Small joinery shops and furniture makers cut mortises and dowel holes in the ends and edges of rails, legs and frames. Hand drills wander, and a large machining centre costs too much. They need a floor-standing horizontal drilling machine (a slot mortiser) for one operator. Timbers may be 2 m long, with the free end on a trestle. The operator works standing and feeds by hand.

It stands indoors in wood dust and runs several hours a day. It plugs into a 230 V single-phase, 32 A socket. Electrics follow EN 60204-1, and the machine must not restart by itself after a power cut. It must take the length stops that customers own, which sit on 20 mm rods. Customers use right-hand and left-hand bits.

We expect to sell 300 a year at a middle price: cost matters, but not before accuracy. We are a woodworking-machine builder with turning, milling, grinding, welding, sheet-metal and painting shops. Regular suppliers do forging, casting, moulding, extrusion, gear cutting, heat treatment, plating and electrical parts.

| Need | Target or limit |
|---|---|
| Bit travel | sideways 250 mm, into the wood 140 mm, height 120 mm, at least |
| Lowest bit centre | at most 10 mm above the table |
| Table | at least 450 x 250 mm, 750 to 950 mm above the floor, carries 40 kg |
| Wood thickness | up to 80 mm |
| Hold-down | two points, at least 500 N each, closing at least 5 mm |
| Hand force | at most 150 N with 250 N at the bit |
| Power at the bit | at least 2.5 kW |
| Bit speed | 2,500 to 3,500 rpm, both directions |
| Bit shanks | 8 to 20 mm |
| Dowel spacings | 16, 20, 22 and 25 mm, over at least 200 mm |
| Angled ends | up to 45 degrees |
| Mass | at most 180 kg |
| Moving in | through a 900 mm doorway, loose fittings off |

The designer's answer:

**What the wood and the hand ask**

1. **Three load cases size the machine.** The bit pushes back with 250 N in either feed direction. The motor gives 3,000 W / (2π × 2,800 / 60) = 10 Nm. The operator may also run hard into an end stop with the full 150 N.

**What moves, and what lies still**

2. **The spindle moves; the wood stays put.** A travelling table would make the hand push a 40 kg timber and the table itself, against about 34 kg of motor, slide and hood. A rising table would leave the trestle at the wrong height after each setting. So the table is fixed at 840 mm, and the motor moves on three axes.

3. **One lever feeds both ways.** A plain handle on the slide would need the full 250 N. Two levers would occupy both hands. I use one upright lever with a ball foot in a socket on the knee. It slides through an acetal ball on the motor slide, 288 mm above the foot, and the hand holds it at 742 mm. That takes 250 × 288 / 742 = 97 N at mid-travel. In the farthest corner the lever leans most, and the force rises to about 140 N before friction.

4. **Rollers, because the slide overhangs.** The upper rollers stand 124 mm apart, but the slide moves 145 mm each way. At the end, the near pair carries (145 + 62) / 124 = 1.67 times the weight and the far pair is pulled upward with 0.67 times. On plain slides with friction 0.15, the motor alone would add about 33 N at the hand, which breaks the 150 N limit. Ball rails would roll well, but need hardened rails and seals against dust. I use eight 42 mm steel rollers on 6000 bearings. Their rims sit in grooved C45 rails, so they hold both down and up. Studs spread each pair of rails to take out play.

**Raising the spindle without letting it drop**

5. **A screw and an iron dovetail.** The knee is a welded box on a cast slide with a brass gib. At least 150 mm of the dovetail stays engaged at both ends of the height travel. A Tr20x4 screw has a lead angle of atan(4 / (π × 18)) = 4.0 degrees, below the 5.7 degrees of friction at 0.1, so it holds itself. Bevel gears of 14 and 20 teeth bring the handwheel to the rear and give 2.8 mm a turn.

**Gripping the bit, both ways round**

6. **The chuck sits straight on the motor shaft.** A two-pole motor already turns at 2,800 rpm, so a belt would gain nothing. A key and two set screws hold the chuck in either direction. Two vee jaws close on shanks from 6 to 20 mm by a screw with right and left threads. The screw lies beside the shank, which can go in 55 mm. An eccentric pin shifts the screw 0.6 mm each way to centre the jaws on a test bar.

7. **The guard stops behind the table.** At its lowest the bit's centre is 8 mm above the table, so the 84 mm guard hangs below the table top. At full feed it stays 4 mm clear of the edge plate. That plate is aluminium, so a low bit cuts it and does not break.

**Spacing dowels without measuring**

8. **A tube with four rows of holes.** Reading a scale for each hole is slow and collects errors. Four separate bars would take more room. A 25 mm tube carries one row on each quarter, and a sprung pin on the slide drops into it. A trigger on the lever pulls the pin. A ball clicks the tube to each row, and a tie rod clamps it. The shortest row, at 25 mm, is 250 mm long.

9. **Steel takes the blows at the stops.** Fingers on the roller frame strike steel collars, not the plastic knobs above them. A full push brings 150 × 742 / 288 = 386 N.

**Holding the wood**

10. **A ribbed iron table.** It is 520 x 310 mm and 57 mm deep, with an 11 mm top. For 400 N at a corner, one 18 mm rim alone would see 400 × 175 / 9,747 mm³ = 7 MPa, where even the weakest grey iron bears 100 MPa. Four set screws level it to the spindle's travel.

11. **Cam clamps that stay shut.** Each arm slides down a 22 mm post onto the wood, then a cam presses. A 5 mm stroke needs a throw of 2.5. With radius 20 and a 10 mm pin, the cam would hold only if friction exceeds 2.5 / (20 + 5) = 0.10, which oiled steel may not give. So the radius is 26, which needs only 2.5 / (26 + 5) = 0.08, and the ears that carry the cam stand 52 mm high. Thread locker holds each handle on its stud and the stud in its cam. At 600 N the post bends at 600 × 187 / 1,038 mm³ = 108 MPa, low for 42CrMo4, which yields near 750 MPa when hardened and tempered.

12. **A mitre gauge in the table's T-slot** swings 60 degrees each way and carries a 570 mm fence.

**Standing still on the floor**

13. **A welded sheet column.** In 4 mm steel its walls weigh about 23 kg; cast with 8 mm walls, about 42 kg, which would use up nearly all of the mass limit. The 500 mm base resists about 160 × 9.81 × 0.25 = 392 Nm, less 48 Nm with the slide at its end, against 205 Nm from the hand at full height.

14. **A no-volt switch** drops out after a power cut. Its coil returns through the motor's thermal cut-out. A reversing switch serves left-hand bits.

**Making 300 a year**

- Base, column, knee, door, hood: laser-cut, bent, welded and powder coated. Bend radius is one thickness. The knee's deck and front are faced after welding.
- Table, guide, saddle: sand-cast iron, then milled. They need draft, even walls and machining stock.
- Clamp arms, guard, handwheel: cast aluminium with machined bores.
- Motor slide and fence: extruded aluminium, sawn and drilled, so all long grooves run with the section.
- Rails, gib, blocks: bar stock, milled.
- Shafts, axles, rollers, pins, posts: turned; the axles have thread reliefs.
- Bevel gears: investment-cast steel, bored and cross-pinned.
- Bought: motor, switches, bearings, knobs, clamping levers, trigger, lock, hinges, screws.

**Order of assembly**

1. Weld and coat the frames; screw the column to the base.
2. Fit the guide with its lead nut.
3. Build gears, screw and shaft into the knee; lower it onto the guide; add the screw's end disc.
4. Fit the lower rails and depth stop, then the roller carriage with its index tube, then the rear stop.
5. Roll on the motor slide; add side stops, end plates and index pin.
6. Mount motor, chuck, guard and hood.
7. Fit lever, trigger and handwheel.
8. Fit and level the table; hang the door; wire the switches.
9. Add clamps and gauge.

**Check against the brief**

| Target | Verdict |
|---|---|
| Travel | met: 290, 155 and 140 mm |
| Lowest bit centre | met: 8 mm |
| Table | met: 520 x 310 mm, at 840 mm, rated 500 N |
| Wood thickness | met: 99 mm with the arm fully on its post |
| Hold-down force | 600 N for about 35 N on the handle, by calculation; the arm's grip on its post is to be tested |
| Hold-down stroke | 2 × 2.5 = 5 mm, with nothing over for tolerance or the bending post; the cam needs more throw, and radius to match |
| Hand force | missed in the farthest corner: 140 N before friction, but about 160 N with friction of 0.2 in the acetal ball; a lever about 100 mm longer brings this to about 142 N, which leaves 8 N for rolling drag and any pull of the suction hose; to be tested |
| Power, speed, directions | met: 3 kW, 2,800 rpm, both |
| Shanks | met: 6 to 20 mm |
| Dowel spacings | met: all four, over 250 mm or more |
| Angled ends | met: 60 degrees |
| Mass | met: about 160 kg, by adding up the pieces; to be weighed |
| Doorway | met: about 770 mm with the slide centred |
| 20 mm stop rods | size met; grip on the rod to be tested |
| No restart | met by the no-volt switch |
| EN 60204-1 | to be tested |
| Supply | met: 230 V, 32 A plug, with a 20 A breaker behind it |
| Accuracy | not shown: how far the bit gives under 250 N has to be calculated, then measured |
| Price | not costed |

The weak spots still open:
- The adjustable stops hold by friction. I estimate that the depth stop slips near 400 N, which a full push with no cut almost reaches and a running blow can exceed. Teeth or a positive stop must lock the collars.
- Rollers run on single bearings in unhardened rails, so wear needs watching. Their life at several hours a day in dust is still to be calculated, and the grooves hardened if it falls short.
- The lead nut hangs on two screws, with its load 91 mm out. Their pull must be worked out before release, also with the handwheel turned hard against the lower stop.
- The gauge has no lock to the table; its bar needs a clamping screw.
Two gaps I cannot accept:
- There is no dust outlet, and the operator would breathe the dust for hours. A suction nozzle by the bit must feed the shop's extractor; its shape has to be worked out around the moving guard.
- There is no motor brake, so the bit runs on while hands reach for the wood. The motor needs one that stops it within 10 s and then frees the chuck to be turned to the key hole in the guard, unless a trial shows that it stops that fast without; a longer hood may follow.

The model that follows has neither of these two changes yet. Both hold up its release, because they protect the operator.

design.py (build123d, millimetres) builds the pieces and their assembly, and ends with product, the parts list, where each made piece names the folder of its shop programs. Its other words: bodies: what moves as one, the first standing still; joins: how the copies of a body hold; joints: a tree, each at 0 in the pose drawn; stops: copies that meet at the end of a range; loops: pins that close a linkage; couples: gears, screws, belts and cables; followers: pushed along until they touch; springs: their two ends; cables: drawn only; order: each copy with the way it comes from, and how far; show: about six seconds of the product at work; beside: lies by the product; carries: the load of its use; yearly: how many are made in a year; spec: the ratings, loads, sizes and flows of such a product; turn: leaves its place by turning. Part 1 of 4:

FILE: design.py
"""Horizontal slot mortiser. x runs along the table, y along the spindle from the column's front wall, z up."""
from math import acos, asin, atan, atan2, cos, degrees, hypot, pi, radians, sin, sqrt, tan

from build123d import *


TIGHT, DRIVEN = 0.01, 0.02  # under size: the seats of bearings and small dowel pins, and the holes of larger ones

# Stand
WALL = 4  # sheet of base, column and knee, bent at a radius of one thickness
BASE_W, BASE_L, BASE_H, BASE_CUT, BASE_Y = 500, 716, 45, 50, 310
COL_W, COL_D, COL_TOP, TOE_Y, TOE_Z = 240, 292, 783, 415, 205
COL_PLATE, FOOT_PLATE = 8, 10
FOOT_SCREWS = [(x, y) for x in (-80, 80) for y in (50, 200, 350)]
DOOR_W, DOOR_H, DOOR_T, DOOR_Y, DOOR_Z, DOOR_LAP = 208, 340, 2, 146, 466, 12
DOOR_X = COL_W / 2 + 0.5
HINGE_D, HINGE_Z = 10, (373, 555)
HINGE_X = (COL_W + HINGE_D) / 2
HINGE_Y = DOOR_Y - DOOR_W / 2 - sqrt(HINGE_D**2 / 4 - (HINGE_X - DOOR_X - DOOR_T) ** 2)
LOCK_Y, LOCK_Z, LOCK_SCREWS = 203, 443, (-24, 56)
MAINS_IN, MOTOR_OUT = (-30, 236), (-60, 280)  # x and z of the glands in the front and rear walls
CORD_D, CORD_GLAND, FLEX_D, FLEX_GLAND = 10, 16, 12.5, 20  # the mains cord of 3 x 2.5 mm2 and the motor's lead of 7 x 2.5 mm2, with their glands' threads
PANEL_W, PANEL_H, PANEL_T, PANEL_Y, PANEL_Z = 160, 210, 4, 146, 640
BOX_W, BOX_H, BOX_D = 120, 170, 80
PANEL_SCREWS = [(u, v) for u in (-71, 71) for v in (-96, 96)]
BOX_SCREWS = [(u, v) for u in (-53, 53) for v in (-78, 78)]
STARTER, REVERSER, BREAKER, BOX_GLANDS, BOX_GLAND = (-22, 28), (22, -47), (-30, -44), (-25, 25), -60  # places on the panel
PANEL_EARTHS, COLUMN_EARTH, CLIP_SCREWS = [(22, 30), (42, 30), (-30, -74)], (116, 490), [(45, 290), (250, 335)]
STARTER_SCREWS = [(STARTER[0], STARTER[1] + v) for v in (-38, 38)]
REVERSER_SCREWS = [(REVERSER[0] + u, REVERSER[1] + u) for u in (-21, 21)]
STARTER_TABS = [(u, v) for v in (-15, 15) for u in (-10, 10)] + [(0, 0)]  # live and neutral in, both out, and the coil's return
BUTTON_V, STOP_TRAVEL, FLAP_PIVOT, FLAP_LOW, FLAP_TOP = 15, 2, (37, 11), 7, 19  # from the face of the starter's flange
BREAKER_TABS = (-9, 9)
REVERSER_POSTS = [(u, v) for u in (-9, 9) for v in (12, 0, -12)]

# Table
TABLE_W, TABLE_FRONT, TABLE_BACK, TABLE_Z = 520, -20, 290, 840
TABLE_T, TABLE_RIM = 11, 18
TABLE_H = TABLE_Z - COL_TOP
LUG_W, LUG_BACK, LUG_DROP = 45, 335, 8
TABLE_SCREWS = [(x, y) for x in (-85, 85) for y in (70, 220)]
LEVEL_SCREWS = [(x, y + (25 if y > COL_D / 2 else -25)) for x, y in TABLE_SCREWS]  # they jack the table parallel to the spindle's travel
SLOT_W, SLOT_H, TEE_W, TEE_H, GROOVE_X = 12.1, 7.8, 20, 6.2, 85
HOLD_DOWNS, RIB_RELIEF = (30, 135, 240), 6  # for the screws that hold the casting on the mill
EDGE_T, EDGE_LIP, EDGE_SCREWS, EDGE_Z = 4, 3, (-190, -130, 130, 190), -45
NOSE_W, NOSE_L, NOSE_H, NOSE_EAR, NOSE_SCREW = 40, 110, 25, 10, 30
STOP_W, STOP_L, STOP_H, STOP_Y, STOP_Z = 40, 82, 45, 255, 814
STOP_SCREWS, STOP_ROD_Y, STOP_LEVER_Y, STOP_SLIT = [(18, -10), (18, 10)], 50, 72, 7

# Height drive
RISE, DROP = 98, 42  # the spindle runs from 8 to 148 above the table
WAY_W, GUIDE_T, GUIDE_H, GUIDE_Z = 120, 38, 260, 520
TAIL_W, TAIL_H, TAIL_ANGLE, GIB_T = 64, 16, 60, 6  # dovetail at its root
TAIL_SLOPE = 1 / tan(radians(TAIL_ANGLE))
GUIDE_SCREWS = [(x, z) for x in (-42, 42) for z in (25, 235)]
KNEE_W, KNEE_FRONT, KNEE_BACK, KNEE_TOP, KNEE_LOW, KNEE_SLOPE = 120, 385, 765, 712, 529, 3.5
KNEE_L, KNEE_H, KNEE_DECK, KNEE_FACE = KNEE_BACK - KNEE_FRONT, KNEE_TOP - KNEE_LOW, 10, 8
SADDLE_Y = COL_D + GUIDE_T
SADDLE_SCREWS = [(x, z) for x in (-25, 25) for z in (20, 68, 116, 164)]
GIB_SCREWS, GIB_LOCK, GIB_SEAT = (20, 70, 165), 120, -40.5
SCALE_Y, SCALE_SCREWS, POINTER_Z, SADDLE_POINTER = 310, (560, 760), 640, 22
SCREW_Y, LEAD_D, LEAD = 437, 20, 4  # Tr20x4
NUT_W, NUT_H, NUT_Z, NUT_SCREW, NUT_SCREW_Z = 32, 40, 558, 9, 28
NUT_Y = SADDLE_Y + TAIL_H
MODULE, PINION_TEETH, GEAR_TEETH, GEAR_FACE, APEX_Z = 4, 14, 20, 14, 640
GEAR_BACK, PINION_BACK, GEAR_PIN, PINION_PIN, GEAR_FRONT = 50, 58, 42, 51, 23  # from the apex
GEAR_HUB, PINION_HUB = 28, 30
BRACKET_T, BRACKET_TOP, BRACKET_SCREWS = 15, KNEE_TOP - KNEE_DECK - APEX_Z, [(-14, 41), (14, 41)]
COVER_SCREWS = [(0, -23), (0, 23)]
SHAFT_D, FLANGE_BOLTS, FLANGE_FOOT, FLANGE_SET, DISC_T = 15, (-26.5, 26.5), 6.5, 16.5, 5
WHEEL_D, WHEEL_Y, WHEEL_CRANK, WHEEL_PIN = 150, 820, 58, -20

# Cross carriage and motor slide
FEED, RETURN, SWEEP = 49, 106, 145
SLIDE_L, SLIDE_W, SLIDE_H, SLIDE_T, SLIDE_Y, SLIDE_Z = 464, 212, 48, 12, 583, 800
RAIL_W, RAIL_H, RAIL_GROOVE, GROOVE_DEPTH, RAIL_SINK, RAIL_SCREW = 20, 25, 15, 5, 9, -2
DEPTH_RAIL, DEPTH_RAIL_Y, SIDE_RAIL = (325, 4, 90), 602, (460, 6, 84)  # length, screws, pitch
ROLLER_X, ROLLER_Y, ROLLER_D, ROLLER_W, ROLLER_LAND, ROLLER_HUB = 62, 70, 42, 11, 3, 7.5
CLIP_D, CLIP_W = 27.2, 1.3  # groove for a circlip DIN 472, 26 x 1.2
ROLLER_REACH = (ROLLER_D + ROLLER_LAND + RAIL_W) / 2 - GROOVE_DEPTH  # from a roller's axis to the middle of its rail
DEPTH_RAIL_X, SIDE_RAIL_Y = ROLLER_X - ROLLER_REACH, ROLLER_Y - ROLLER_REACH
LOW_Z, HIGH_Z = KNEE_TOP + RAIL_GROOVE, SLIDE_Z - SLIDE_T - RAIL_GROOVE
FRAME_T, FRAME_Z = 12, (LOW_Z + HIGH_Z) / 2
AXLES = [(x, y) for x in (-ROLLER_X, ROLLER_X) for y in (-ROLLER_Y, ROLLER_Y)]
AXLE_D, AXLE_SEAT = 9.98, (HIGH_Z - LOW_Z) / 2 + 3.5
FINGER_T, FINGER_W, FINGER_X, DEPTH_SCREWS, SIDE_SCREWS = 8, 20, 12, (-14, 14), (26, 62)
ANGLE_X, ANGLE_Y, ANGLE_Z, ANGLE_L, ANGLE_SLOT, ANGLE_LUGS, ANGLE_SCREW = 90, 574, 688, 230, 17, (-94, 94), 72
DEPTH_FINGER, SIDE_FINGER, TRACK_Z = ANGLE_X + 2, SLIDE_W / 2 + 2, -22
COLLAR_D, COLLAR_L = 18, 11
STOP_GAP = (FINGER_W + COLLAR_D) / 2  # from a finger's middle to that of the collar that it meets
DEPTH_KNOB = SLIDE_Y - FEED - STOP_GAP
NOTCH, BUFFER_H = 15, 30
BUFFER = (-12, SLIDE_Y + ROLLER_Y - NOTCH + RETURN + 6.5)
END_T, TAB_T, END_SCREWS = 2, 8, [(-100, -42), (-46, -8), (46, -8), (100, -42)]

# Spindle
SPINDLE_H, MOTOR_Y, MOTOR_FEET = 90, 489, [(x, y) for x in (-70, 70) for y in (56, 181)]  # IEC 90L feet
SPINDLE_Z = SLIDE_Z + SPINDLE_H
HOOD_W, HOOD_TOP_W, HOOD_H, HOOD_SHOULDER, HOOD_L, HOOD_T, HOOD_ARCH = 260, 140, 217, 102, 315, 2, 57
HOOD_Y = SLIDE_Y - SLIDE_W / 2
HOOD_SCREWS = [(x, y) for x in (-208, -158, 158, 208) for y in (-68, 68)]
GUARD_D, GUARD_L, GUARD_WALL, GUARD_MOUTH, FLANGE_D, FLANGE_T, GUARD_PCD = 84, 142, 5, 38, 112, 10, 100
FACE_SPIGOT, SHAFT_END, KEYWAY = 80, 50, 8  # IEC face FT100, the reduced face of frame 90, and shaft 24 x 50, with the radius of its keyway's floor
GUARD_SCREWS = [(x * GUARD_PCD / sqrt(8), y * GUARD_PCD / sqrt(8)) for x in (-1, 1) for y in (-1, 1)]
SHUTTER_T, SHUTTER_L, SHUTTER_Z, SHUTTER_FROM, SHUTTER_TO = 1.5, 58, 76, 18, 178  # angles from +x over the top
SHUTTER_SCREW, SHUTTER_WINDOW = (169, 105), 42
SHUTTER_TURN, SHUTTER_R = 90 - SHUTTER_WINDOW, GUARD_D / 2 + 0.15  # with room for both coats
CHUCK_GAP, CHUCK_D, CHUCK_L, CHUCK_NOSE, SLEEVE_D, SLEEVE_L, CHUCK_SET = 4, 68, 128, 7, 42, 64, (14, 32)
SHANK_D, SHANK_L, HUB_KEYWAY, KEY_RELIEF = 21, 55, (8.02, 15.3), 4.15  # room for the bit's shank, and the keyway to DIN 6885
JAW_W, JAW_H, JAW_L, JAW_CORNER, JAW_VEE, JAW_OPEN, JAW_TRAVEL = 50, 40, 18, 5, 3.2, 2.5, 8.4  # shanks 6 to 20
JAW_SCREW, JAW_SCREW_L, JAW_RELIEF, JAW_BEVEL = 16.5, 52, 4, 2  # the screw lies beside the shank, at the middle of the vees
TRIM_D, TRIM_L, TRIM_TIP, TRIM_TIP_L, TRIM_THROW, TRIM_GROOVE = 10, 8.3, 5, 4.9, 0.6, 4.15  # the eccentric pin that centres the jaws
JAW_Z, CHUCK_BORE, JAW_NECK, TRIM_X = CHUCK_L - CHUCK_NOSE - JAW_H / 2, SHAFT_END - CHUCK_GAP, TRIM_TIP / 2 + 0.02, JAW_W / 2 + 0.2

# Lever and indexer
SWIVEL_X, SWIVEL_Y, LEVER_D, LEVER_L, LEVER_FOOT, TRIGGER_AT = -183, 440, 18, 800, 30, 677
SOCKET_X, SOCKET_Y, SOCKET_Z = -154, 430, 530
FOOT_BALL, SOCKET_H, SOCKET_SEAT, SOCKET_PCD, SHELF_T = 25, 28, 24, 38, 5
SWIVEL_D, SWIVEL_T, SWIVEL_PLATE, SWIVEL_SCREWS = 38, 6, 8, (-33, 33)
SWIVEL_Z = SLIDE_Z + HOOD_T + SWIVEL_PLATE + SWIVEL_T
TRIGGER_PIVOT, TRIGGER_CABLE, TRIGGER_PULL, TRIGGER_TURN = (31, 0, 10), (53, 0, -51), 18, 225
TUBE_D, TUBE_WALL, TUBE_L, TUBE_X, TUBE_Z, PITCHES = 25, 2, 324, -86, 724, (16, 20, 22, 25)
INDEX_L, TUBE_SEAT, SEAT_L, SEAT_NOSE, DETENT_Z, DETENT_HOLE, DETENT_BALL, DETENT_SPRING = 24, 21.3, 18, 32, 8, 4.5, 6, 13
DETENT_SEAT = sqrt(TUBE_SEAT**2 - DETENT_HOLE**2) / 2 - sqrt(DETENT_BALL**2 - DETENT_HOLE**2) / 2  # from the tube's axis to the seated ball's centre
DETENT_FLOOR = DETENT_SEAT - DETENT_BALL / 2 - DETENT_SPRING
INDEX_SCREWS, INDEX_JACKS = [(TUBE_X + INDEX_L / 2, y) for y in (-12, 12)], [(TUBE_X + INDEX_L / 2 + x, 0) for x in (-7, 7)]
INDEX_T, BLOCK_W, BLOCK_L, BLOCK_Y, BLOCK_SCREWS = 4, 25, 51, 21, [(14, -13), (14, 13)]
PIN_X, PIN_TRAVEL, PIN_SPRING, BLOCK_THREAD = -(SLIDE_L / 2 + TAB_T + BLOCK_W / 2), 6, (14, 36), 18

# Clamps
POST_X, POST_Y, POST_D, POST_L, POST_SEAT, POST_PLAY = 240, 312, 22, 191, 40, 0.05
ARM_W, ARM_H, ARM_REACH, HEAD_L, HEAD_LOW, HEAD_TOP, EAR_TOP, EAR_GAP, CAM_Z = 50, 46, 187, 44, 42, 82, 134, 35, 117.5
CAM_R, CAM_THROW, CAM_W, CAM_NECK, PIN_D = 26, 2.5, 20, 36, 10  # a diameter of 20 throws locks itself when oiled
PLUNGER_D, PLUNGER_L, PLUNGER_HEAD, PLUNGER_BALL, SPRING_SEAT = 15, 120, 20, 12, 54
PLUNGER_TOP = CAM_Z - CAM_R + CAM_THROW
HANDLE_L, HANDLE_SLEEVE = 70, 24
CLAMPS = [(POST_X, 887, -39), (-POST_X, 925, 200)]  # post, height and swing of each arm
SWINGS, LIFTS = ([-130, 120], [-60, 100]), ([-47, 150], [-67, 150])  # each way from there; raised clear of the rest, an arm swings all round

# Mitre gauge
GAUGE_Y, GAUGE_ANGLE, GAUGE_SWING, GAUGE_R, GAUGE_KNOB, GAUGE_FACE, GAUGE_T = -15, -50, 60, 75, 40, 22, 4
BAR_H, BAR_SCREWS, POINTER_Y, BLOCK_H, BLOCK_PIN = 8, (-18, -66), -94, 21, 12
FENCE_L, FENCE_T, FENCE_H, FENCE_SHIFT, FENCE_SLOT, FENCE_BOLTS = 570, 16, 57, -30, 31, (-45, 45)

# ISO metric: pitch, across flats, socket key, socket head, hexagon head, nut height
PITCH = {4: 0.7, 5: 0.8, 6: 1, 8: 1.25, 10: 1.5, 12: 1.75, LEAD_D: LEAD}
FLATS = {5: 8, 6: 10, 8: 13, 10: 16}
KEY = {4: 3, 5: 4, 6: 5, 8: 6, 10: 8}
CAP_HEAD = {4: 7, 5: 8.5, 6: 10, 8: 13, 10: 16}
HEX_HEAD = {5: 3.5, 6: 4, 8: 5.3, 10: 6.4}
NUT = {5: 4.7, 6: 5.2, 8: 6.8, 10: 8.4}

UP, DOWN, RIGHT, LEFT, BACK, FRONT = (0, 0, 1), (0, 0, -1), (1, 0, 0), (-1, 0, 0), (0, 1, 0), (0, -1, 0)
LOW = Align.CENTER, Align.CENTER, Align.MIN
CUT = Mode.SUBTRACT


def at(x=0, y=0, z=0, way=UP, x_dir=None):
    """A place whose z axis points along way."""
    return Location(Plane((x, y, z), x_dir=x_dir or (BACK if way in (LEFT, RIGHT) else RIGHT), z_dir=way))


def polar(r, angle):
    return r * cos(radians(angle)), r * sin(radians(angle))


def row(count, pitch):
    return [(i - (count - 1) / 2) * pitch for i in range(count)]


def block(xs, ys, zs, mode=Mode.ADD):
    with Locations((min(xs), min(ys), min(zs))):
        Box(*(abs(b - a) for a, b in (xs, ys, zs)), align=Align.MIN, mode=mode)


def pegs(points, way, d, length, mode=Mode.ADD):
    with Locations(*[at(*p, way, Plane((0, 0, 0), z_dir=way).x_dir) for p in points]):
        Cylinder(d / 2, length, align=LOW, mode=mode)


def holes(points, way, d, depth):
    pegs(points, way, d, depth, CUT)


def tapped(points, way, m, depth):
    """Blind threads, drilled two pitches deeper."""
    holes(points, way, m, depth)
    holes(points, way, round(m - PITCH[m] + 0.01, 1), depth + 2 * PITCH[m])


def circles(points, d):
    with Locations(*points):
        Circle(d / 2, mode=CUT)


def outline(*points, mode=Mode.ADD):
    """A polygon; a point's third number rounds its corner."""
    with BuildSketch(mode=Mode.PRIVATE) as shape:
        with BuildLine():
            Polyline([p[:2] for p in points], close=True)
        make_face()
        for x, y, r in (p for p in points if len(p) == 3):
            fillet(shape.vertices().sort_by_distance((x, y, 0))[0], r)
    add(shape.sketch, mode=mode)


def bent(points, t):
    """The section of a sheet whose middle runs through the points, bent at a radius of one thickness."""
    with BuildSketch(mode=Mode.PRIVATE) as section:
        with BuildLine():
            FilletPolyline(points, radius=1.5 * t)
        trace(line_width=t)
    add(section.sketch)


def turned(*points):
    """A piece revolved about z from its (radius, z) outline."""
    with BuildPart(mode=Mode.PRIVATE) as piece:
        with BuildSketch(Plane.XZ):
            outline(*points)
        revolve(axis=Axis.Z)
    return piece.part


def ring(bore, d, length):
    return turned((bore / 2, 0), (d / 2, 0), (d / 2, length), (bore / 2, length))


# ---- Stand

def make_base():
    """A pan of eight flanges, welded at its corners."""
    with BuildPart() as base:
        with BuildSketch(Plane.XY.offset(BASE_H)) as top:
            Rectangle(BASE_W, BASE_L)
            chamfer(top.vertices(), BASE_CUT)
            offset(amount=-2 * WALL, kind=Kind.INTERSECTION)
        extrude(amount=-WALL)
        for edge in top.sketch.edges():
            across = Plane(edge.center(), x_dir=edge.tangent_at().cross(Vector(UP)), z_dir=-edge.tangent_at())
            if across.x_dir.dot(edge.center()) < 0:
                across = across.rotated((0, 0, 180))
                across.origin = edge.center()
            with BuildSketch(across):
                bent([(-1, -WALL / 2), (1.5 * WALL, -WALL / 2), (1.5 * WALL, -BASE_H)], WALL)
            extrude(amount=edge.length / 2 - 1, both=True)
            with BuildSketch(across):
                outline((WALL, -2 * WALL - 1), (2 * WALL, -2 * WALL - 1), (2 * WALL, -BASE_H), (WALL, -BASE_H))
            extrude(amount=edge.length / 2 + 1.4, both=True)
        holes([(-BASE_W / 2, y - BASE_Y, 16) for y in (28, 64)], RIGHT, 13, BASE_W)
        with Locations(*[(x * BASE_W / 2, y, BASE_H) for x in (-1, 1) for y in (-202, 262)]):
            Box(26, WALL, 26, mode=CUT)  # slits over the edge
        holes([(x, y - BASE_Y, BASE_H) for x, y in FOOT_SCREWS], DOWN, 11, WALL)
    return base.part


def column_profile():
    outline((0, BASE_H), (TOE_Y, BASE_H), (COL_D, TOE_Z), (COL_D, COL_TOP), (0, COL_TOP))


def make_column_front():
    """The front wall and the door's side, in one bend."""
    mid = (COL_W - WALL) / 2
    with BuildPart() as wall:
        with BuildSketch():
            bent([(WALL - COL_W / 2, WALL / 2), (mid, WALL / 2), (mid, TOE_Y)], WALL)
        extrude(amount=COL_TOP)
        with BuildSketch(Plane.YZ):
            column_profile()
            with Locations((DOOR_Y, DOOR_Z)):
                RectangleRounded(DOOR_W - 2 * DOOR_LAP, DOOR_H - 2 * DOOR_LAP, 5, mode=CUT)
        extrude(amount=COL_W, both=True, mode=Mode.INTERSECT)
        holes([(MAINS_IN[0], 0, MAINS_IN[1])], BACK, CORD_GLAND + 0.2, WALL)
    return wall.part


def make_column_side():
    with BuildPart() as wall:
        with BuildSketch():
            column_profile()
            with Locations((PANEL_Y, PANEL_Z)):
                RectangleRounded(BOX_W + 6, BOX_H + 6, 4, mode=CUT)
            circles([(PANEL_Y + u, PANEL_Z + v) for u, v in PANEL_SCREWS] + [COLUMN_EARTH] + CLIP_SCREWS, 4)
        extrude(amount=WALL)
    return wall.part


def make_column_back():
    lean = atan2(TOE_Y - COL_D, TOE_Z - BASE_H)
    knuckle, foot = TOE_Z - WALL / 2 * tan(lean / 2), BASE_H + WALL / 2
    mid = COL_D - WALL / 2
    with BuildPart() as wall:
        with BuildSketch(Plane.YZ):
            bent([(mid, COL_TOP), (mid, knuckle), (mid + (knuckle - foot) * tan(lean), foot)], WALL)
        extrude(amount=COL_W / 2 - WALL, both=True)
        holes([(x, COL_D, GUIDE_Z + z) for x, z in GUIDE_SCREWS], FRONT, 9, WALL)
        holes([(MOTOR_OUT[0], COL_D, MOTOR_OUT[1])], FRONT, FLEX_GLAND + 0.2, WALL)
    return wall.part


def column_plate(back, t, *drillings):
    side = COL_W / 2 - WALL
    with BuildPart() as plate:
        with BuildSketch():
            outline((-side, WALL), (side, WALL, WALL), (side, back), (-side, back))
            with Locations((0, back / 2)):
                RectangleRounded(130, back - 60, 10, mode=CUT)
            for points, d in drillings:
                circles(points, d)
        extrude(amount=t)
    return plate.part


def make_column_top():
    return column_plate(COL_D - WALL, COL_PLATE, (TABLE_SCREWS, 9), (LEVEL_SCREWS, 8))


def make_column_foot():
    return column_plate(TOE_Y - 14, FOOT_PLATE, (FOOT_SCREWS, 10))


def make_door():
    with BuildPart() as door:
        with BuildSketch():
            RectangleRounded(DOOR_W, DOOR_H, 4)
            circles([(LOCK_Y - DOOR_Y, LOCK_Z - DOOR_Z)], 18.5)
            circles([(LOCK_Y - DOOR_Y, LOCK_Z - DOOR_Z + v) for v in LOCK_SCREWS], 4.5)
        extrude(amount=DOOR_T)
    return door.part


def make_lock_tongue():
    with BuildPart() as tongue:
        with BuildSketch():
            with Locations((18, 0)):
                SlotOverall(56, 20)
            Rectangle(8.2, 8.2, mode=CUT)
        extrude(amount=3)
    return tongue.part

def make_switch_panel():
    with BuildPart() as panel:
        with BuildSketch():
            RectangleRounded(PANEL_W, PANEL_H, 5)
            with Locations(STARTER):
                RectangleRounded(45, 57, 2, mode=CUT)
            circles([REVERSER], 45)
            circles([BREAKER], 12.4)
            circles(PANEL_SCREWS + BOX_SCREWS, 4.8)
            circles(STARTER_SCREWS + REVERSER_SCREWS + PANEL_EARTHS, 4)
        extrude(amount=PANEL_T)
    return panel.part

# ---- Table

def table_profile():
    side = TABLE_W / 2
    outline((-side, TABLE_FRONT), (side, TABLE_FRONT), (side, LUG_BACK), (side - LUG_W, LUG_BACK), (side - LUG_W, TABLE_BACK, 10),
            (LUG_W - side, TABLE_BACK, 10), (LUG_W - side, LUG_BACK), (-side, LUG_BACK))


def table_pockets(stock=0):
    """The hollows between the ribs, from the table's underside"""
    front, back, rib = TABLE_FRONT + TABLE_RIM, TABLE_BACK - 26, TABLE_SCREWS[-1][0]
    middle, length = (front + back) / 2, (back - front) / 2 - 4
    with BuildPart(mode=Mode.PRIVATE) as pockets:
        with BuildSketch(Plane.XY.offset(-TABLE_H)):
            for inner, outer in (15, rib - 9), (rib + 9, TABLE_W / 2 - TABLE_RIM):
                with Locations((0, middle)), GridLocations(inner + outer, length + 8, 2, 2):
                    RectangleRounded(outer - inner, length, 10)
        extrude(amount=TABLE_H - TABLE_T, taper=2)
        fillet(pockets.edges().group_by(Axis.Z)[-1], 4)
        with BuildSketch(Plane.XY.offset(-TABLE_H)):
            with Locations((0, middle)):
                Rectangle(60, back - front)
        extrude(amount=RIB_RELIEF, taper=2)
        if stock:
            extrude(pockets.faces().group_by(Axis.Z)[0], amount=stock, taper=-2)
    return pockets.part


def tee_slot(front, back):
    block((-SLOT_W / 2, SLOT_W / 2), (front, back), (-SLOT_H, 0), CUT)
    block((-TEE_W / 2, TEE_W / 2), (front, back), (-SLOT_H - TEE_H, -SLOT_H), CUT)


def make_table():
    with BuildPart() as table:
        with BuildSketch():
            table_profile()
        extrude(amount=-TABLE_H)
        block((-TABLE_W, TABLE_W), (TABLE_BACK, LUG_BACK), (-LUG_DROP, 0), CUT)
        chamfer(table.edges().group_by(Axis.Z)[-1], 0.5)
        add(table_pockets(), mode=CUT)
        tee_slot(TABLE_FRONT, TABLE_BACK)
        holes([(0, y, 0) for y in HOLD_DOWNS], DOWN, 6.6, TABLE_H)
        with BuildSketch(Plane.XZ):
            outline((GROOVE_X - 1, 0), (GROOVE_X, -1), (GROOVE_X + 1, 0))
        extrude(amount=TABLE_BACK, both=True, mode=CUT)
        tapped([(x, y, -TABLE_H) for x, y in TABLE_SCREWS], UP, 8, 16)
        tapped([(x * 241, TABLE_FRONT, z) for x in (-1, 1) for z in (-18, -38)], BACK, 8, 11)  # for extension tables
        tapped([(x * 105, TABLE_FRONT, -20) for x in (-1, 1)], BACK, 8, 11)
        tapped([(x * NOSE_SCREW, TABLE_FRONT, -NOSE_H / 2) for x in (-1, 1)], BACK, 6, 12)
        tapped([(x, TABLE_BACK, EDGE_Z) for x in EDGE_SCREWS], FRONT, 6, 14)
        for side, inward in (1, LEFT), (-1, RIGHT):
            tapped([(side * TABLE_W / 2, y, -21) for y in (48, 230)], inward, 8, 11)
            tapped([(side * TABLE_W / 2, STOP_Y + y, STOP_Z - TABLE_Z + z) for y, z in STOP_SCREWS], inward, 8, 12)
            holes([(side * POST_X, POST_Y, -LUG_DROP)], DOWN, POST_D, POST_SEAT)
            holes([(side * POST_X, POST_Y, 0)], DOWN, 11, TABLE_H)
    return table.part


def make_edge_plate():
    """Of aluminium, so that a bit that is set too low cuts it and does not break."""
    end, low = TABLE_W / 2 - LUG_W - 10, EDGE_Z - 10
    with BuildPart() as plate:
        with BuildSketch():
            outline((-end, EDGE_LIP, 3), (-end, low, 3), (-115, low), (-100, -15), (100, -15), (115, low), (end, low, 3), (end, EDGE_LIP, 3))
            circles([(x, EDGE_Z) for x in EDGE_SCREWS], 6.6)
        extrude(amount=EDGE_T)
    return plate.part


def make_slot_block():
    """Carries the table's T-slot on past the front edge."""
    ear, side = NOSE_SCREW + 8, NOSE_W / 2
    with BuildPart() as nose:
        with BuildSketch():
            outline((-ear, 0), (-ear, -NOSE_EAR), (-side, -NOSE_EAR, 5), (-side, -NOSE_L), (side, -NOSE_L), (side, -NOSE_EAR, 5), (ear, -NOSE_EAR), (ear, 0))
        extrude(amount=-NOSE_H)
        tee_slot(-NOSE_L, 0)
        holes([(x * NOSE_SCREW, 0, -NOSE_H / 2) for x in (-1, 1)], FRONT, 6.6, NOSE_EAR)
    return nose.part


def stop_block(side):
    """A slit clamp for the 20 mm rod of a length stop."""
    inward = (-side, 0, 0)
    with BuildPart() as stop:
        block((-STOP_W / 2, STOP_W / 2), (0, STOP_L), (-STOP_H / 2, STOP_H / 2))
        screws = [(side * STOP_W / 2, y, z) for y, z in STOP_SCREWS]
        holes(screws, inward, 9, STOP_W)
        holes(screws, inward, 14, 10)
        holes([(side * STOP_W / 2, STOP_ROD_Y, 0)], inward, 20, STOP_W)
        holes([(0, 0, z) for y, z in STOP_SCREWS], BACK, 6.5, 6)
        block((-STOP_W, STOP_W), (STOP_ROD_Y, STOP_L), (STOP_SLIT, STOP_SLIT + 2), CUT)
        holes([(0, STOP_LEVER_Y, STOP_SLIT)], UP, 6.6, STOP_H)
        tapped([(0, STOP_LEVER_Y, STOP_SLIT)], DOWN, 6, 12)
    return stop.part


def make_right_stop_block():
    return stop_block(1)


def make_left_stop_block():
    return stop_block(-1)


# ---- Height drive

def dovetail(left, right, low, high, mode=Mode.ADD):
    """A dovetail's section: left and right are its flanks at y = 0, each (x, slope)."""
    outline(*[(x + slope * y, y) for (x, slope), y in ((left, low), (right, low), (right, high), (left, high))], mode=mode)


def guide_pocket(stock=0):
    """It opens toward the column, where no chips reach it."""
    with BuildPart(mode=Mode.PRIVATE) as pocket:
        with BuildSketch(Plane.XZ.offset(GUIDE_T)):
            with Locations((0, 160)):
                RectangleRounded(46, 160, 10)
        extrude(amount=-GUIDE_T, taper=3)
        fillet(pocket.edges().group_by(Axis.Y)[-1], 5)
        if stock:
            extrude(pocket.faces().sort_by(Axis.Y)[0], amount=stock, taper=-3)
    return pocket.part


def make_guide():
    with BuildPart() as guide:
        with BuildSketch():
            Rectangle(WAY_W, GUIDE_T, align=(Align.CENTER, Align.MAX))
            dovetail((-TAIL_W / 2, -TAIL_SLOPE), (TAIL_W / 2, TAIL_SLOPE), 0, TAIL_H)
        extrude(amount=GUIDE_H)
        add(guide_pocket(), mode=CUT)
        tapped([(x, -GUIDE_T, z) for x, z in GUIDE_SCREWS], BACK, 8, 18)
        nut_screws = [(x, -GUIDE_T, NUT_Z + NUT_SCREW_Z - GUIDE_Z) for x in (-NUT_SCREW, NUT_SCREW)]
        holes(nut_screws, BACK, 9, GUIDE_T + TAIL_H)
        holes(nut_screws, BACK, 14, 14)
        tapped([(WAY_W / 2, SCALE_Y - SADDLE_Y, z - GUIDE_Z) for z in SCALE_SCREWS], LEFT, 4, 9)
    return guide.part


def make_saddle():
    """The vertical slide; the top of its window is the lower stop."""
    with BuildPart() as saddle:
        with BuildSketch():
            Rectangle(WAY_W, KNEE_FRONT - SADDLE_Y, align=(Align.CENTER, Align.MIN))
            dovetail((-TAIL_W / 2 - GIB_T - 0.1, -TAIL_SLOPE), (TAIL_W / 2 + 0.04, TAIL_SLOPE), 0, TAIL_H + 1, CUT)
        extrude(amount=KNEE_H)
        with BuildSketch(Plane.XZ):
            RectangleRounded(NUT_W + 2, 2 * (NUT_Z + NUT_H + DROP - KNEE_LOW), 6.5)
        extrude(amount=SADDLE_Y - KNEE_FRONT, mode=CUT)
        screws = [(x, TAIL_H + 1, z) for x, z in SADDLE_SCREWS]
        holes(screws, BACK, 6.6, KNEE_FRONT - SADDLE_Y)
        holes(screws, BACK, 11, 16)
        holes([(-WAY_W / 2, TAIL_H / 2, z) for z in (*GIB_SCREWS, GIB_LOCK)], RIGHT, 8, 25)
        tapped([(WAY_W / 2, SADDLE_POINTER, POINTER_Z - KNEE_LOW)], LEFT, 4, 9)
    return saddle.part


def make_gib():
    with BuildPart() as gib:
        with BuildSketch():
            dovetail((-TAIL_W / 2 - GIB_T, -TAIL_SLOPE), (-TAIL_W / 2, -TAIL_SLOPE), 0.5, TAIL_H - 0.5)
        extrude(amount=KNEE_H)
        holes([(GIB_SEAT, TAIL_H / 2, z) for z in (*GIB_SCREWS, GIB_LOCK)], LEFT, 8.2, 10)
    return gib.part


def scale_ticks():
    """Every 2 mm, and longer every 10."""
    return [((17, z - DROP), (17 - (5 if z % 10 else 10), z - DROP)) for z in range(0, DROP + RISE + 1, 2)]


def engrave(ticks, z):
    with BuildSketch(Plane.XY.offset(z), mode=Mode.PRIVATE) as lines:
        for (x0, y0), (x1, y1) in ticks:
            with Locations(((x0 + x1) / 2, (y0 + y1) / 2)):
                Rectangle(hypot(x1 - x0, y1 - y0), 0.2, degrees(atan2(y1 - y0, x1 - x0)))
    extrude(lines.sketch, amount=-0.3, mode=CUT)


def make_height_scale():
    low, high = (z - POINTER_Z for z in SCALE_SCREWS)
    with BuildPart() as strip:
        with BuildSketch():
            outline((-7, low - 8, 2), (18, low - 8, 2), (18, high + 8, 2), (-7, high + 8, 2))
            circles([(0, low), (0, high)], 4.5)
        extrude(amount=1)
        engrave(scale_ticks(), 1)
    return strip.part


def make_height_pointer():
    with BuildPart() as pointer:
        with BuildSketch():
            outline((-23, 0.5), (-23, -0.5), (-10, -7), (11, -7, 3), (11, 7, 3), (-10, 7))
            circles([(0, 0)], 4.5)
        extrude(amount=1)
    return pointer.part


def make_nut_block():
    with BuildPart() as nut:
        block((-NUT_W / 2, NUT_W / 2), (NUT_Y - SCREW_Y, 18), (0, NUT_H))
        chamfer(nut.edges().filter_by(Axis.Y).group_by(Axis.Z)[-1], 5.5)
        holes([(0, 0, NUT_H)], DOWN, LEAD_D, NUT_H)
        tapped([(x, NUT_Y - SCREW_Y, NUT_SCREW_Z) for x in (-NUT_SCREW, NUT_SCREW)], BACK, 8, 18)
    return nut.part


def make_knee_side():
    with BuildPart() as side:
        with BuildSketch():
            outline((0, 0), (KNEE_L, KNEE_L * tan(radians(KNEE_SLOPE))), (KNEE_L, KNEE_H), (0, KNEE_H))
        extrude(amount=WALL)
    return side.part


def make_knee_back():
    """The rear wall and the floor, which stays open under the gears."""
    slope, mid = tan(radians(KNEE_SLOPE)), KNEE_L - WALL / 2
    with BuildPart() as back:
        with BuildSketch(Plane.YZ):
            bent([(mid, KNEE_H)] + [(y, y * slope + WALL / 2) for y in (mid, 180)], WALL)
        extrude(amount=KNEE_W / 2 - WALL, both=True)
        holes([(0, KNEE_L, APEX_Z - KNEE_LOW)], FRONT, 24, WALL)
        holes([(x, KNEE_L, APEX_Z - KNEE_LOW) for x in FLANGE_BOLTS], FRONT, 8, WALL)
    return back.part


def make_knee_front():
    with BuildPart() as front:
        with BuildSketch():
            Rectangle(KNEE_W - 2 * WALL, KNEE_H - KNEE_DECK, align=(Align.CENTER, Align.MIN))
            RectangleRounded(NUT_W + 4, 2 * (NUT_Z + NUT_H + DROP + 8 - KNEE_LOW), 6, mode=CUT)
            circles(SADDLE_SCREWS, 6)
        extrude(amount=KNEE_FACE)
    return front.part


def make_knee_top():
    with BuildPart() as top:
        with BuildSketch():
            with Locations((0, KNEE_FRONT - SCREW_Y)):
                Rectangle(KNEE_W - 2 * WALL, KNEE_L - WALL, align=(Align.CENTER, Align.MIN))
            circles([(0, 0)], 30)
            circles(BRACKET_SCREWS, 9)
            circles(COVER_SCREWS, 4)
            circles([(x, DEPTH_RAIL_Y - SCREW_Y + y) for x in (-DEPTH_RAIL_X - RAIL_SCREW, DEPTH_RAIL_X + RAIL_SCREW) for y in row(*DEPTH_RAIL[1:])], 6)
            circles([(BUFFER[0], BUFFER[1] - SCREW_Y)], 8)
        extrude(amount=KNEE_DECK)
    return top.part


def make_knee_cover():
    with BuildPart() as cover:
        with BuildSketch():
            RectangleRounded(44, 60, 4)
            circles(COVER_SCREWS, 4.5)
        extrude(amount=2)
    return cover.part


def make_gear_bracket():
    """An angle that seats a 6301 and a 6002 bearing; its origin is the gears' apex"""
    with BuildPart() as bracket:
        block((-25, 25), (-27, PINION_BACK + BRACKET_T), (BRACKET_TOP - BRACKET_T, BRACKET_TOP))
        block((-25, 25), (PINION_BACK, PINION_BACK + BRACKET_T), (-28, GEAR_BACK))
        holes([(0, 0, GEAR_BACK)], UP, 37 - TIGHT, BRACKET_T)
        holes([(0, 0, GEAR_BACK)], DOWN, 32, BRACKET_T)
        holes([(0, PINION_BACK, 0)], BACK, 32 - TIGHT, BRACKET_T)
        holes([(x, y, BRACKET_TOP) for x, y in BRACKET_SCREWS], DOWN, 8, BRACKET_T)
    return bracket.part


def cone_point(teeth, mate, along, above):
    """(radius, z) of a point on a bevel gear, by its distance from the apex and its height over the pitch cone."""
    cone = atan2(teeth, mate)
    return along * sin(cone) + above * cos(cone), along * cos(cone) - above * sin(cone)


CONE = MODULE / 2 * hypot(PINION_TEETH, GEAR_TEETH)
ADDENDUM, DEDENDUM, BACKLASH = 0.85 * MODULE, 1.15 * MODULE, 0.5


def bevel_gear(teeth, mate, front, back, hub):
    """Straight teeth of spherical involute form, with a gap toward +x; the origin is the apex."""
    cone, toe = atan2(teeth, mate), 1 - GEAR_FACE / CONE
    base = asin(sin(cone) * cos(radians(20)))

    def involute(angle):
        angle = max(angle, base)
        return acos(cos(angle) / cos(base)) / sin(base) - acos(tan(base) / tan(angle))

    flank = []
    for i in range(7):
        angle = cone + atan((i / 6 * (ADDENDUM + DEDENDUM + 0.4) - DEDENDUM) / CONE)
        flank.append(polar(tan(angle), degrees((pi / 2 + BACKLASH / MODULE / 2) / teeth + involute(angle) - involute(cone))))
    heel = cone_point(teeth, mate, CONE, -DEDENDUM - 3)
    toe_root = cone_point(teeth, mate, CONE * toe, (CONE * toe * cos(cone) - front) / sin(cone))
    with BuildPart(mode=Mode.PRIVATE) as gap:
        for z in 10, 50:
            with BuildSketch(Plane.XY.offset(z)):
                with BuildLine():
                    sides = [Spline([(x * z, side * y * z) for x, y in flank]) for side in (-1, 1)]
                    for end in 0, 1:
                        Line(sides[0] @ end, sides[1] @ end)
                make_face()
        loft(ruled=True)
    with BuildPart(mode=Mode.PRIVATE) as gear:
        add(turned((0, front), toe_root, cone_point(teeth, mate, CONE * toe, ADDENDUM * toe), cone_point(teeth, mate, CONE, ADDENDUM),
                   heel, (hub / 2, heel[1]), (hub / 2, back - 1), (10, back - 1), (10, back), (0, back)))
        with PolarLocations(0, teeth):
            add(gap.part, mode=CUT)
    return gear.part


def gear_casting():
    return bevel_gear(GEAR_TEETH, PINION_TEETH, GEAR_FRONT, GEAR_BACK, GEAR_HUB)


def pinion_casting():
    return bevel_gear(PINION_TEETH, GEAR_TEETH, 31, PINION_BACK, PINION_HUB)


def make_bevel_gear():
    with BuildPart() as gear:
        add(gear_casting())
        holes([(0, 0, GEAR_BACK)], DOWN, 12, GEAR_BACK)
        holes([(-20, 0, GEAR_PIN)], RIGHT, 4, 40)
    return gear.part


def make_bevel_pinion():
    with BuildPart() as pinion:
        add(pinion_casting())
        holes([(0, 0, PINION_BACK)], DOWN, SHAFT_D, PINION_BACK)
        holes([(0, -20, PINION_PIN)], BACK, 4, 40)
    return pinion.part


def make_lead_screw():
    """Its origin is the gears' apex."""
    end, neck, r = NUT_Z - RISE - APEX_Z, BRACKET_TOP - 2.5, LEAD_D / 2
    with BuildPart() as screw:
        add(turned((0, end), (r - 1.5, end), (r, end + 1.5), (r, GEAR_FRONT), (5.99, GEAR_FRONT), (5.99, neck), (5, neck), (5, neck + 10), (4, neck + 11), (0, neck + 11)))
        holes([(0, -10, GEAR_PIN)], BACK, 4, 20)
        tapped([(0, 0, end)], UP, 8, 17)
    return screw.part


def make_end_disc():
    """The upper stop of the height, which meets the nut from below."""
    return ring(8.4, 25, DISC_T)


def make_wheel_shaft():
    """Its origin is the gears' apex"""
    r, collar, step, end = SHAFT_D / 2 - 0.01, PINION_BACK + 9, KNEE_BACK - SCREW_Y, WHEEL_Y + 10 - SCREW_Y
    with BuildPart() as shaft:
        add(turned((0, 32), (r - 1, 32), (r, 33), (r, collar), (10, collar), (10, step), (r, step), (r, end - 1), (r - 1, end), (0, end)))
        holes([(0, -10, z) for z in (PINION_PIN, WHEEL_Y + WHEEL_PIN - SCREW_Y)], BACK, 4, 20)
    return shaft.part


def wheel_casting():
    r = WHEEL_D / 2
    with BuildPart(mode=Mode.PRIVATE) as wheel:
        add(turned((0, -28), (14.5, -28, 2), (16, -3, 3), (r - 28, -3, 4), (r - 24, -11, 4), (r - 0.5, -11, 9), (r, 0), (r - 0.5, 11, 9), (r - 24, 11, 4),
                   (r - 28, 3, 4), (16, 3, 3), (15, 11, 2), (0, 11)))
    return wheel.part


def make_handwheel():
    with BuildPart() as wheel:
        add(wheel_casting())
        holes([(0, 0, 11)], DOWN, SHAFT_D, 40)
        holes([(0, -20, WHEEL_PIN)], BACK, 4, 40)
        tapped([(0, WHEEL_CRANK, 11)], DOWN, 8, 16)
    return wheel.part


# ---- Cross carriage

def rail(length, screws, pitch):
    edge = RAIL_W / 2
    with BuildPart() as bar:
        with BuildSketch(Plane.YZ):
            outline((-edge, 0), (edge, 0), (edge, RAIL_GROOVE - GROOVE_DEPTH), (edge - GROOVE_DEPTH, RAIL_GROOVE), (edge, RAIL_GROOVE + GROOVE_DEPTH),
                    (edge, RAIL_H), (-edge, RAIL_H))
        extrude(amount=length / 2, both=True)
        places = [(x, RAIL_SCREW, RAIL_H) for x in row(screws, pitch)]
        holes(places, DOWN, 6.6, RAIL_H)
        holes(places, DOWN, 11, RAIL_SINK)
        holes([(x, -edge, RAIL_H / 2) for x in row(screws - 1, pitch)], BACK, 6.6, 9)  # for the spreader studs
    return bar.part


def make_depth_rail():
    return rail(*DEPTH_RAIL)


def make_side_rail():
    return rail(*SIDE_RAIL)


def make_roller():
    """A tyre for a 6000 bearing, whose outer ring lies between the lip and a circlip"""
    r, edge, land = ROLLER_D / 2, ROLLER_W / 2, ROLLER_LAND / 2
    side, seat = r - edge + land, (26 - TIGHT) / 2
    return turned((seat, -ROLLER_HUB), (side, -ROLLER_HUB), (side, -edge), (r, -land), (r, land), (side, edge), (11, edge), (11, 4), (seat, 4),
                  (seat, -4), (CLIP_D / 2, -4), (CLIP_D / 2, -4 - CLIP_W), (seat, -4 - CLIP_W))


def make_axle():
    """Ground to fit two 6000 bearings and the frame's reamed hole, with M8 at each end"""
    half = [(0, AXLE_SEAT + 10), (3, AXLE_SEAT + 10), (4, AXLE_SEAT + 9), (4, AXLE_SEAT + 2), (3.1, AXLE_SEAT + 2), (3.1, AXLE_SEAT), (AXLE_D / 2, AXLE_SEAT)]
    return turned(*half, *[(r, -z) for r, z in reversed(half)])


def make_roller_spacer():
    return ring(10.2, 15, (HIGH_Z - LOW_Z - FRAME_T - 8) / 2)


def make_roller_frame():
    with BuildPart() as frame:
        with BuildSketch():
            Rectangle(2 * ROLLER_X + 12, 2 * ROLLER_Y)
            with Locations(*AXLES):
                Circle(12)
            with Locations((TUBE_X, 0)):
                Rectangle(DEPTH_FINGER - TUBE_X, 44, align=(Align.MIN, Align.CENTER))
            with Locations((BUFFER[0], ROLLER_Y)):
                RectangleRounded(20, 2 * NOTCH, 2, mode=CUT)
            circles(AXLES, 10)
            circles(INDEX_SCREWS, 9)
            circles(INDEX_JACKS, 5)
            circles([(FINGER_X, y) for y in SIDE_SCREWS], 6.6)
        extrude(amount=FRAME_T / 2, both=True)
        tapped([(DEPTH_FINGER, y, 0) for y in DEPTH_SCREWS], LEFT, 6, 14)
    return frame.part


def make_depth_finger():
    with BuildPart() as finger:
        with BuildSketch():
            half = [(22, 8, 3), (22, -8, 3), (FINGER_W / 2, -20), (FINGER_W / 2, -54, 3)]
            outline(*half, *[(-x, *rest) for x, *rest in reversed(half)])
            circles([(y, 0) for y in DEPTH_SCREWS], 6.6)
        extrude(amount=FINGER_T)
    return finger.part

def make_side_finger():
    """A slice of 100 x 50 angle; its origin is on the heel"""
    with BuildPart() as finger:
        for y, z in (100, FINGER_T), (FINGER_T, 50):
            block((-FINGER_W / 2, FINGER_W / 2), (0, y), (0, z))
        holes([(0, SIDE_FINGER + FINGER_T - y, 0) for y in SIDE_SCREWS], UP, 6, FINGER_T)
    return finger.part


def make_stop_pillar():
    """Raises the head of the rear stop to the roller frame"""
    return ring(8.4, 16, BUFFER_H)


def make_stop_collar():
    """Takes the finger's blows under a stop's knob; its recess clears a carriage bolt's neck"""
    return turned((4.5, 0), (COLLAR_D / 2, 0), (COLLAR_D / 2, COLLAR_L), (3.2, COLLAR_L), (3.2, 2), (4.5, 2))

def make_stop_angle():
    with BuildPart() as angle:
        with BuildSketch(Plane.XZ):
            bent([(-27, 1.5), (-1.5, 1.5), (-1.5, 29)], 3)
        extrude(amount=ANGLE_L / 2, both=True)
        with BuildSketch(Plane.YZ):
            with Locations((DEPTH_KNOB - ANGLE_Y + (FEED + RETURN) / 2, ANGLE_SLOT)):
                Rectangle(FEED + RETURN + 6.2, 6.5)
        extrude(amount=-3, mode=CUT)
        holes([(ANGLE_SCREW - ANGLE_X, y, 0) for y in ANGLE_LUGS], UP, 6.6, 3)
    return angle.part


def make_angle_lug():
    with BuildPart() as lug:
        block((0, 25), (-10, 10), (-12, 0))
        holes([(ANGLE_SCREW - KNEE_W / 2, 0, 0)], DOWN, 6, 12)
    return lug.part


# ---- Motor slide and spindle

def slide_section():
    """A channel with a T-slot for the side stops in its rear leg."""
    out, inner = SLIDE_W / 2, SLIDE_W / 2 - 13
    with BuildSketch(mode=Mode.PRIVATE) as section:
        outline((-out, 0), (-out, -SLIDE_H), (-inner, -SLIDE_H), (-inner, -SLIDE_T, 2), (inner, -SLIDE_T, 2), (inner, -SLIDE_H), (out, -SLIDE_H), (out, 0))
        with Locations((out, TRACK_Z)):
            Rectangle(6, 6.6, mode=CUT)
        with Locations((out - 7, TRACK_Z)):
            Rectangle(8, 10.5, mode=CUT)
    return section.sketch


def make_motor_slide():
    with BuildPart() as slide:
        with BuildSketch(Plane.YZ):
            add(slide_section())
        extrude(amount=SLIDE_L / 2, both=True)
        rails = [(x, side * (SIDE_RAIL_Y + RAIL_SCREW)) for x in row(*SIDE_RAIL[1:]) for side in (-1, 1)]
        holes([(x, y, 0) for x, y in rails + HOOD_SCREWS], DOWN, 6, SLIDE_T)
        holes([(x, MOTOR_Y - SLIDE_Y + y, 0) for x, y in MOTOR_FEET], DOWN, 8, SLIDE_T)
        for side, inward in (1, LEFT), (-1, RIGHT):
            tapped([(side * SLIDE_L / 2, y, z) for y, z in END_SCREWS], inward, 4, 10)
    return slide.part


def end_profile():
    out = SLIDE_W / 2
    outline((-out, 0), (-out, -SLIDE_H, 3), (16 - out, -SLIDE_H, 3), (22 - out, -40, 3), (out - 22, -40, 3), (out - 16, -SLIDE_H, 3), (out, -SLIDE_H, 3), (out, 0))
    circles(END_SCREWS, 4.5)


def make_end_plate():
    with BuildPart() as plate:
        with BuildSketch():
            end_profile()
        extrude(amount=END_T)
    return plate.part


def make_tab_plate():
    y, z = BLOCK_Y + BLOCK_SCREWS[0][0], TUBE_Z - SLIDE_Z
    with BuildPart() as plate:
        with BuildSketch():
            end_profile()
            outline((y - 12, -30), (y - 12, z - 22, 4), (y + 12, z - 22, 4), (y + 38, z + 4), (y + 38, -30))
            circles([(BLOCK_Y + u, z + v) for u, v in BLOCK_SCREWS], 6.6)
        extrude(amount=TAB_T)
    return plate.part


def hood_line(inset):
    """Half of the hood's section, inset from its outside: foot, shoulder and top corner."""
    lean = atan2((HOOD_W - HOOD_TOP_W) / 2, HOOD_H - HOOD_SHOULDER)
    side = HOOD_W / 2 - inset
    return [(side, HOOD_T / 2), (side, HOOD_SHOULDER - inset * tan(lean / 2)), (HOOD_TOP_W / 2 - inset * tan(pi / 4 - lean / 2), HOOD_H - inset)]


def make_hood():
    half = [(SLIDE_L / 2, HOOD_T / 2)] + hood_line(HOOD_T / 2)
    with BuildPart() as hood:
        with BuildSketch(Plane.XZ):
            bent(half + [(-x, z) for x, z in reversed(half)], HOOD_T)
        extrude(amount=-HOOD_L)
        block((-SLIDE_L, SLIDE_L), (SLIDE_W, HOOD_L), (0, 2 * HOOD_T + 1), CUT)
        holes([(x, y + SLIDE_W / 2, 0) for x, y in HOOD_SCREWS], UP, 8, HOOD_T)
    return hood.part


def make_hood_front():
    foot, shoulder, top = hood_line(HOOD_T)
    half = [foot, (*shoulder, HOOD_T), (*top, HOOD_T)]
    with BuildPart() as front:
        with BuildSketch():
            outline(*half, *[(-x, *rest) for x, *rest in reversed(half)])
            SlotCenterToCenter(2 * SPINDLE_H, 2 * HOOD_ARCH, rotation=90, mode=CUT)
        extrude(amount=HOOD_T)
    return front.part


def on_guard(angle, z, r=GUARD_D / 2):
    """A point on the guard and the way out from it."""
    return (*polar(r, angle), z), (*polar(1, angle), 0)


def make_guard():
    r, inner = GUARD_D / 2, GUARD_D / 2 - GUARD_WALL
    with BuildPart() as guard:
        add(turned((inner, 3.5), (FACE_SPIGOT / 2 + 0.02, 3.5), (FACE_SPIGOT / 2 + 0.02, 0), (FLANGE_D / 2, 0), (FLANGE_D / 2, FLANGE_T), (r, FLANGE_T, 1), (r, GUARD_L, 2), (GUARD_MOUTH / 2, GUARD_L),
                   (GUARD_MOUTH / 2, GUARD_L - GUARD_WALL - 1), (inner, GUARD_L - GUARD_WALL - 1, 3)))
        holes([(x, y, 0) for x, y in GUARD_SCREWS], UP, 6.6, FLANGE_T)
        holes([(0, 0, CHUCK_GAP + JAW_Z)], BACK, 18, r)  # for the chuck's key
        point, out = on_guard(*SHUTTER_SCREW, inner - 1)
        holes([point], out, 4, 10)
    return guard.part


def make_shutter():
    """Turns until its window lies over the hole for the chuck's key."""
    with BuildPart() as shutter:
        with BuildSketch(Plane.XZ.rotated((0, 0, SHUTTER_FROM))):
            with Locations((SHUTTER_R, SHUTTER_Z)):
                Rectangle(SHUTTER_T, SHUTTER_L, align=Align.MIN)
        revolve(axis=Axis.Z, revolution_arc=SHUTTER_TO - SHUTTER_FROM)
        fillet(shutter.edges().filter_by(GeomType.LINE).filter_by(lambda e: e.length < 2), 7)
        with BuildSketch(Plane(*on_guard(SHUTTER_WINDOW, SHUTTER_Z + SHUTTER_L / 2)[:1], x_dir=UP, z_dir=on_guard(SHUTTER_WINDOW, 0)[1])):
            RectangleRounded(36, 10, 2)
        extrude(amount=5, both=True, mode=CUT)
        with BuildSketch(Plane.XZ.rotated((0, 0, SHUTTER_SCREW[0] - SHUTTER_TURN - 2.8))):
            with Locations((GUARD_D / 2, SHUTTER_SCREW[1])):
                Rectangle(10, 4.5)
        revolve(axis=Axis.Z, revolution_arc=SHUTTER_TURN + 5.6, mode=CUT)  # the slot for its screw
    return shutter.part


def chuck_blank():
    r, sleeve, shank, relief = CHUCK_D / 2, SLEEVE_D / 2, SHANK_D / 2, HUB_KEYWAY[1] + 0.2
    return turned((12, 0), (sleeve - 1, 0), (sleeve, 1), (sleeve, SLEEVE_L), (r - 2, SLEEVE_L), (r, SLEEVE_L + 2), (r, CHUCK_L - 1), (r - 1, CHUCK_L),
                  (shank + 1, CHUCK_L), (shank, CHUCK_L - 1), (shank, CHUCK_L - SHANK_L), (0, CHUCK_L - SHANK_L),
                  (0, CHUCK_BORE), (relief, CHUCK_BORE), (relief, CHUCK_BORE - KEY_RELIEF), (12, CHUCK_BORE - KEY_RELIEF))


def make_chuck_body():
    """Fits the keyed 24 mm shaft of an IEC 90 motor; the jaws slide in a window across its head"""
    width, reach = HUB_KEYWAY
    with BuildPart() as body:
        add(chuck_blank())
        block((0, reach), (-width / 2, width / 2), (0, CHUCK_BORE - KEY_RELIEF), CUT)
        with BuildSketch(Plane.XZ):
            with Locations((0, JAW_Z)):
                RectangleRounded(JAW_W, JAW_H, JAW_CORNER)
        extrude(amount=CHUCK_D, both=True, mode=CUT)
        holes([(0, 0, z) for z in CHUCK_SET], BACK, 8, SLEEVE_D)
        holes([(JAW_W / 2, 0, JAW_Z)], RIGHT, TRIM_D, CHUCK_D)
        holes([(TRIM_X + TRIM_L / 2, 0, CHUCK_L)], DOWN, 4, CHUCK_L - JAW_Z)
        holes([(TRIM_X + TRIM_L / 2, 0, CHUCK_L)], DOWN, 4.5, 11)
    return body.part


def make_jaw():
    """Grips with a 120 degree vee over its whole height; one jaw is tapped right-handed, the other left-handed.
    The screw's pull to one side wedges the tight jaws in their window"""
    side, lip = JAW_W / 2 - 0.02, JAW_VEE * tan(radians(60))
    with BuildPart() as jaw:
        with BuildSketch():
            half = [(lip, 0), (side, 0), (side, JAW_L - JAW_BEVEL), (side - JAW_BEVEL, JAW_L)]
            outline((0, JAW_VEE), *half, *[(-x, y) for x, y in reversed(half)])
        extrude(amount=JAW_H / 2 - 0.02, both=True)
        with BuildSketch(Plane.XZ) as section:
            Rectangle(2 * side, JAW_H - 0.04)
            chamfer(section.vertices(), JAW_CORNER)
        extrude(amount=-JAW_L, mode=Mode.INTERSECT)
        with BuildSketch(Plane.XZ):
            SlotCenterPoint((side, 0), (JAW_SCREW, 0), 14)  # room for the chuck's pin
        extrude(amount=-JAW_RELIEF, mode=CUT)
        holes([(JAW_SCREW, JAW_L, 0)], FRONT, 12, JAW_L)
    return jaw.part


def make_jaw_screw():
    """M12, right- and left-handed either side of the neck that the chuck's pin holds"""
    end = JAW_SCREW_L / 2
    half = [(0, end), (5, end), (6, end - 1), (6, JAW_NECK), (3.5, JAW_NECK)]
    with BuildPart() as screw:
        add(turned(*half, *[(r, -z) for r, z in reversed(half)]))
        hexagon(6, end - 7, end, CUT)
        holes([(0, 0, end)], DOWN, 6, 9)
    return screw.part
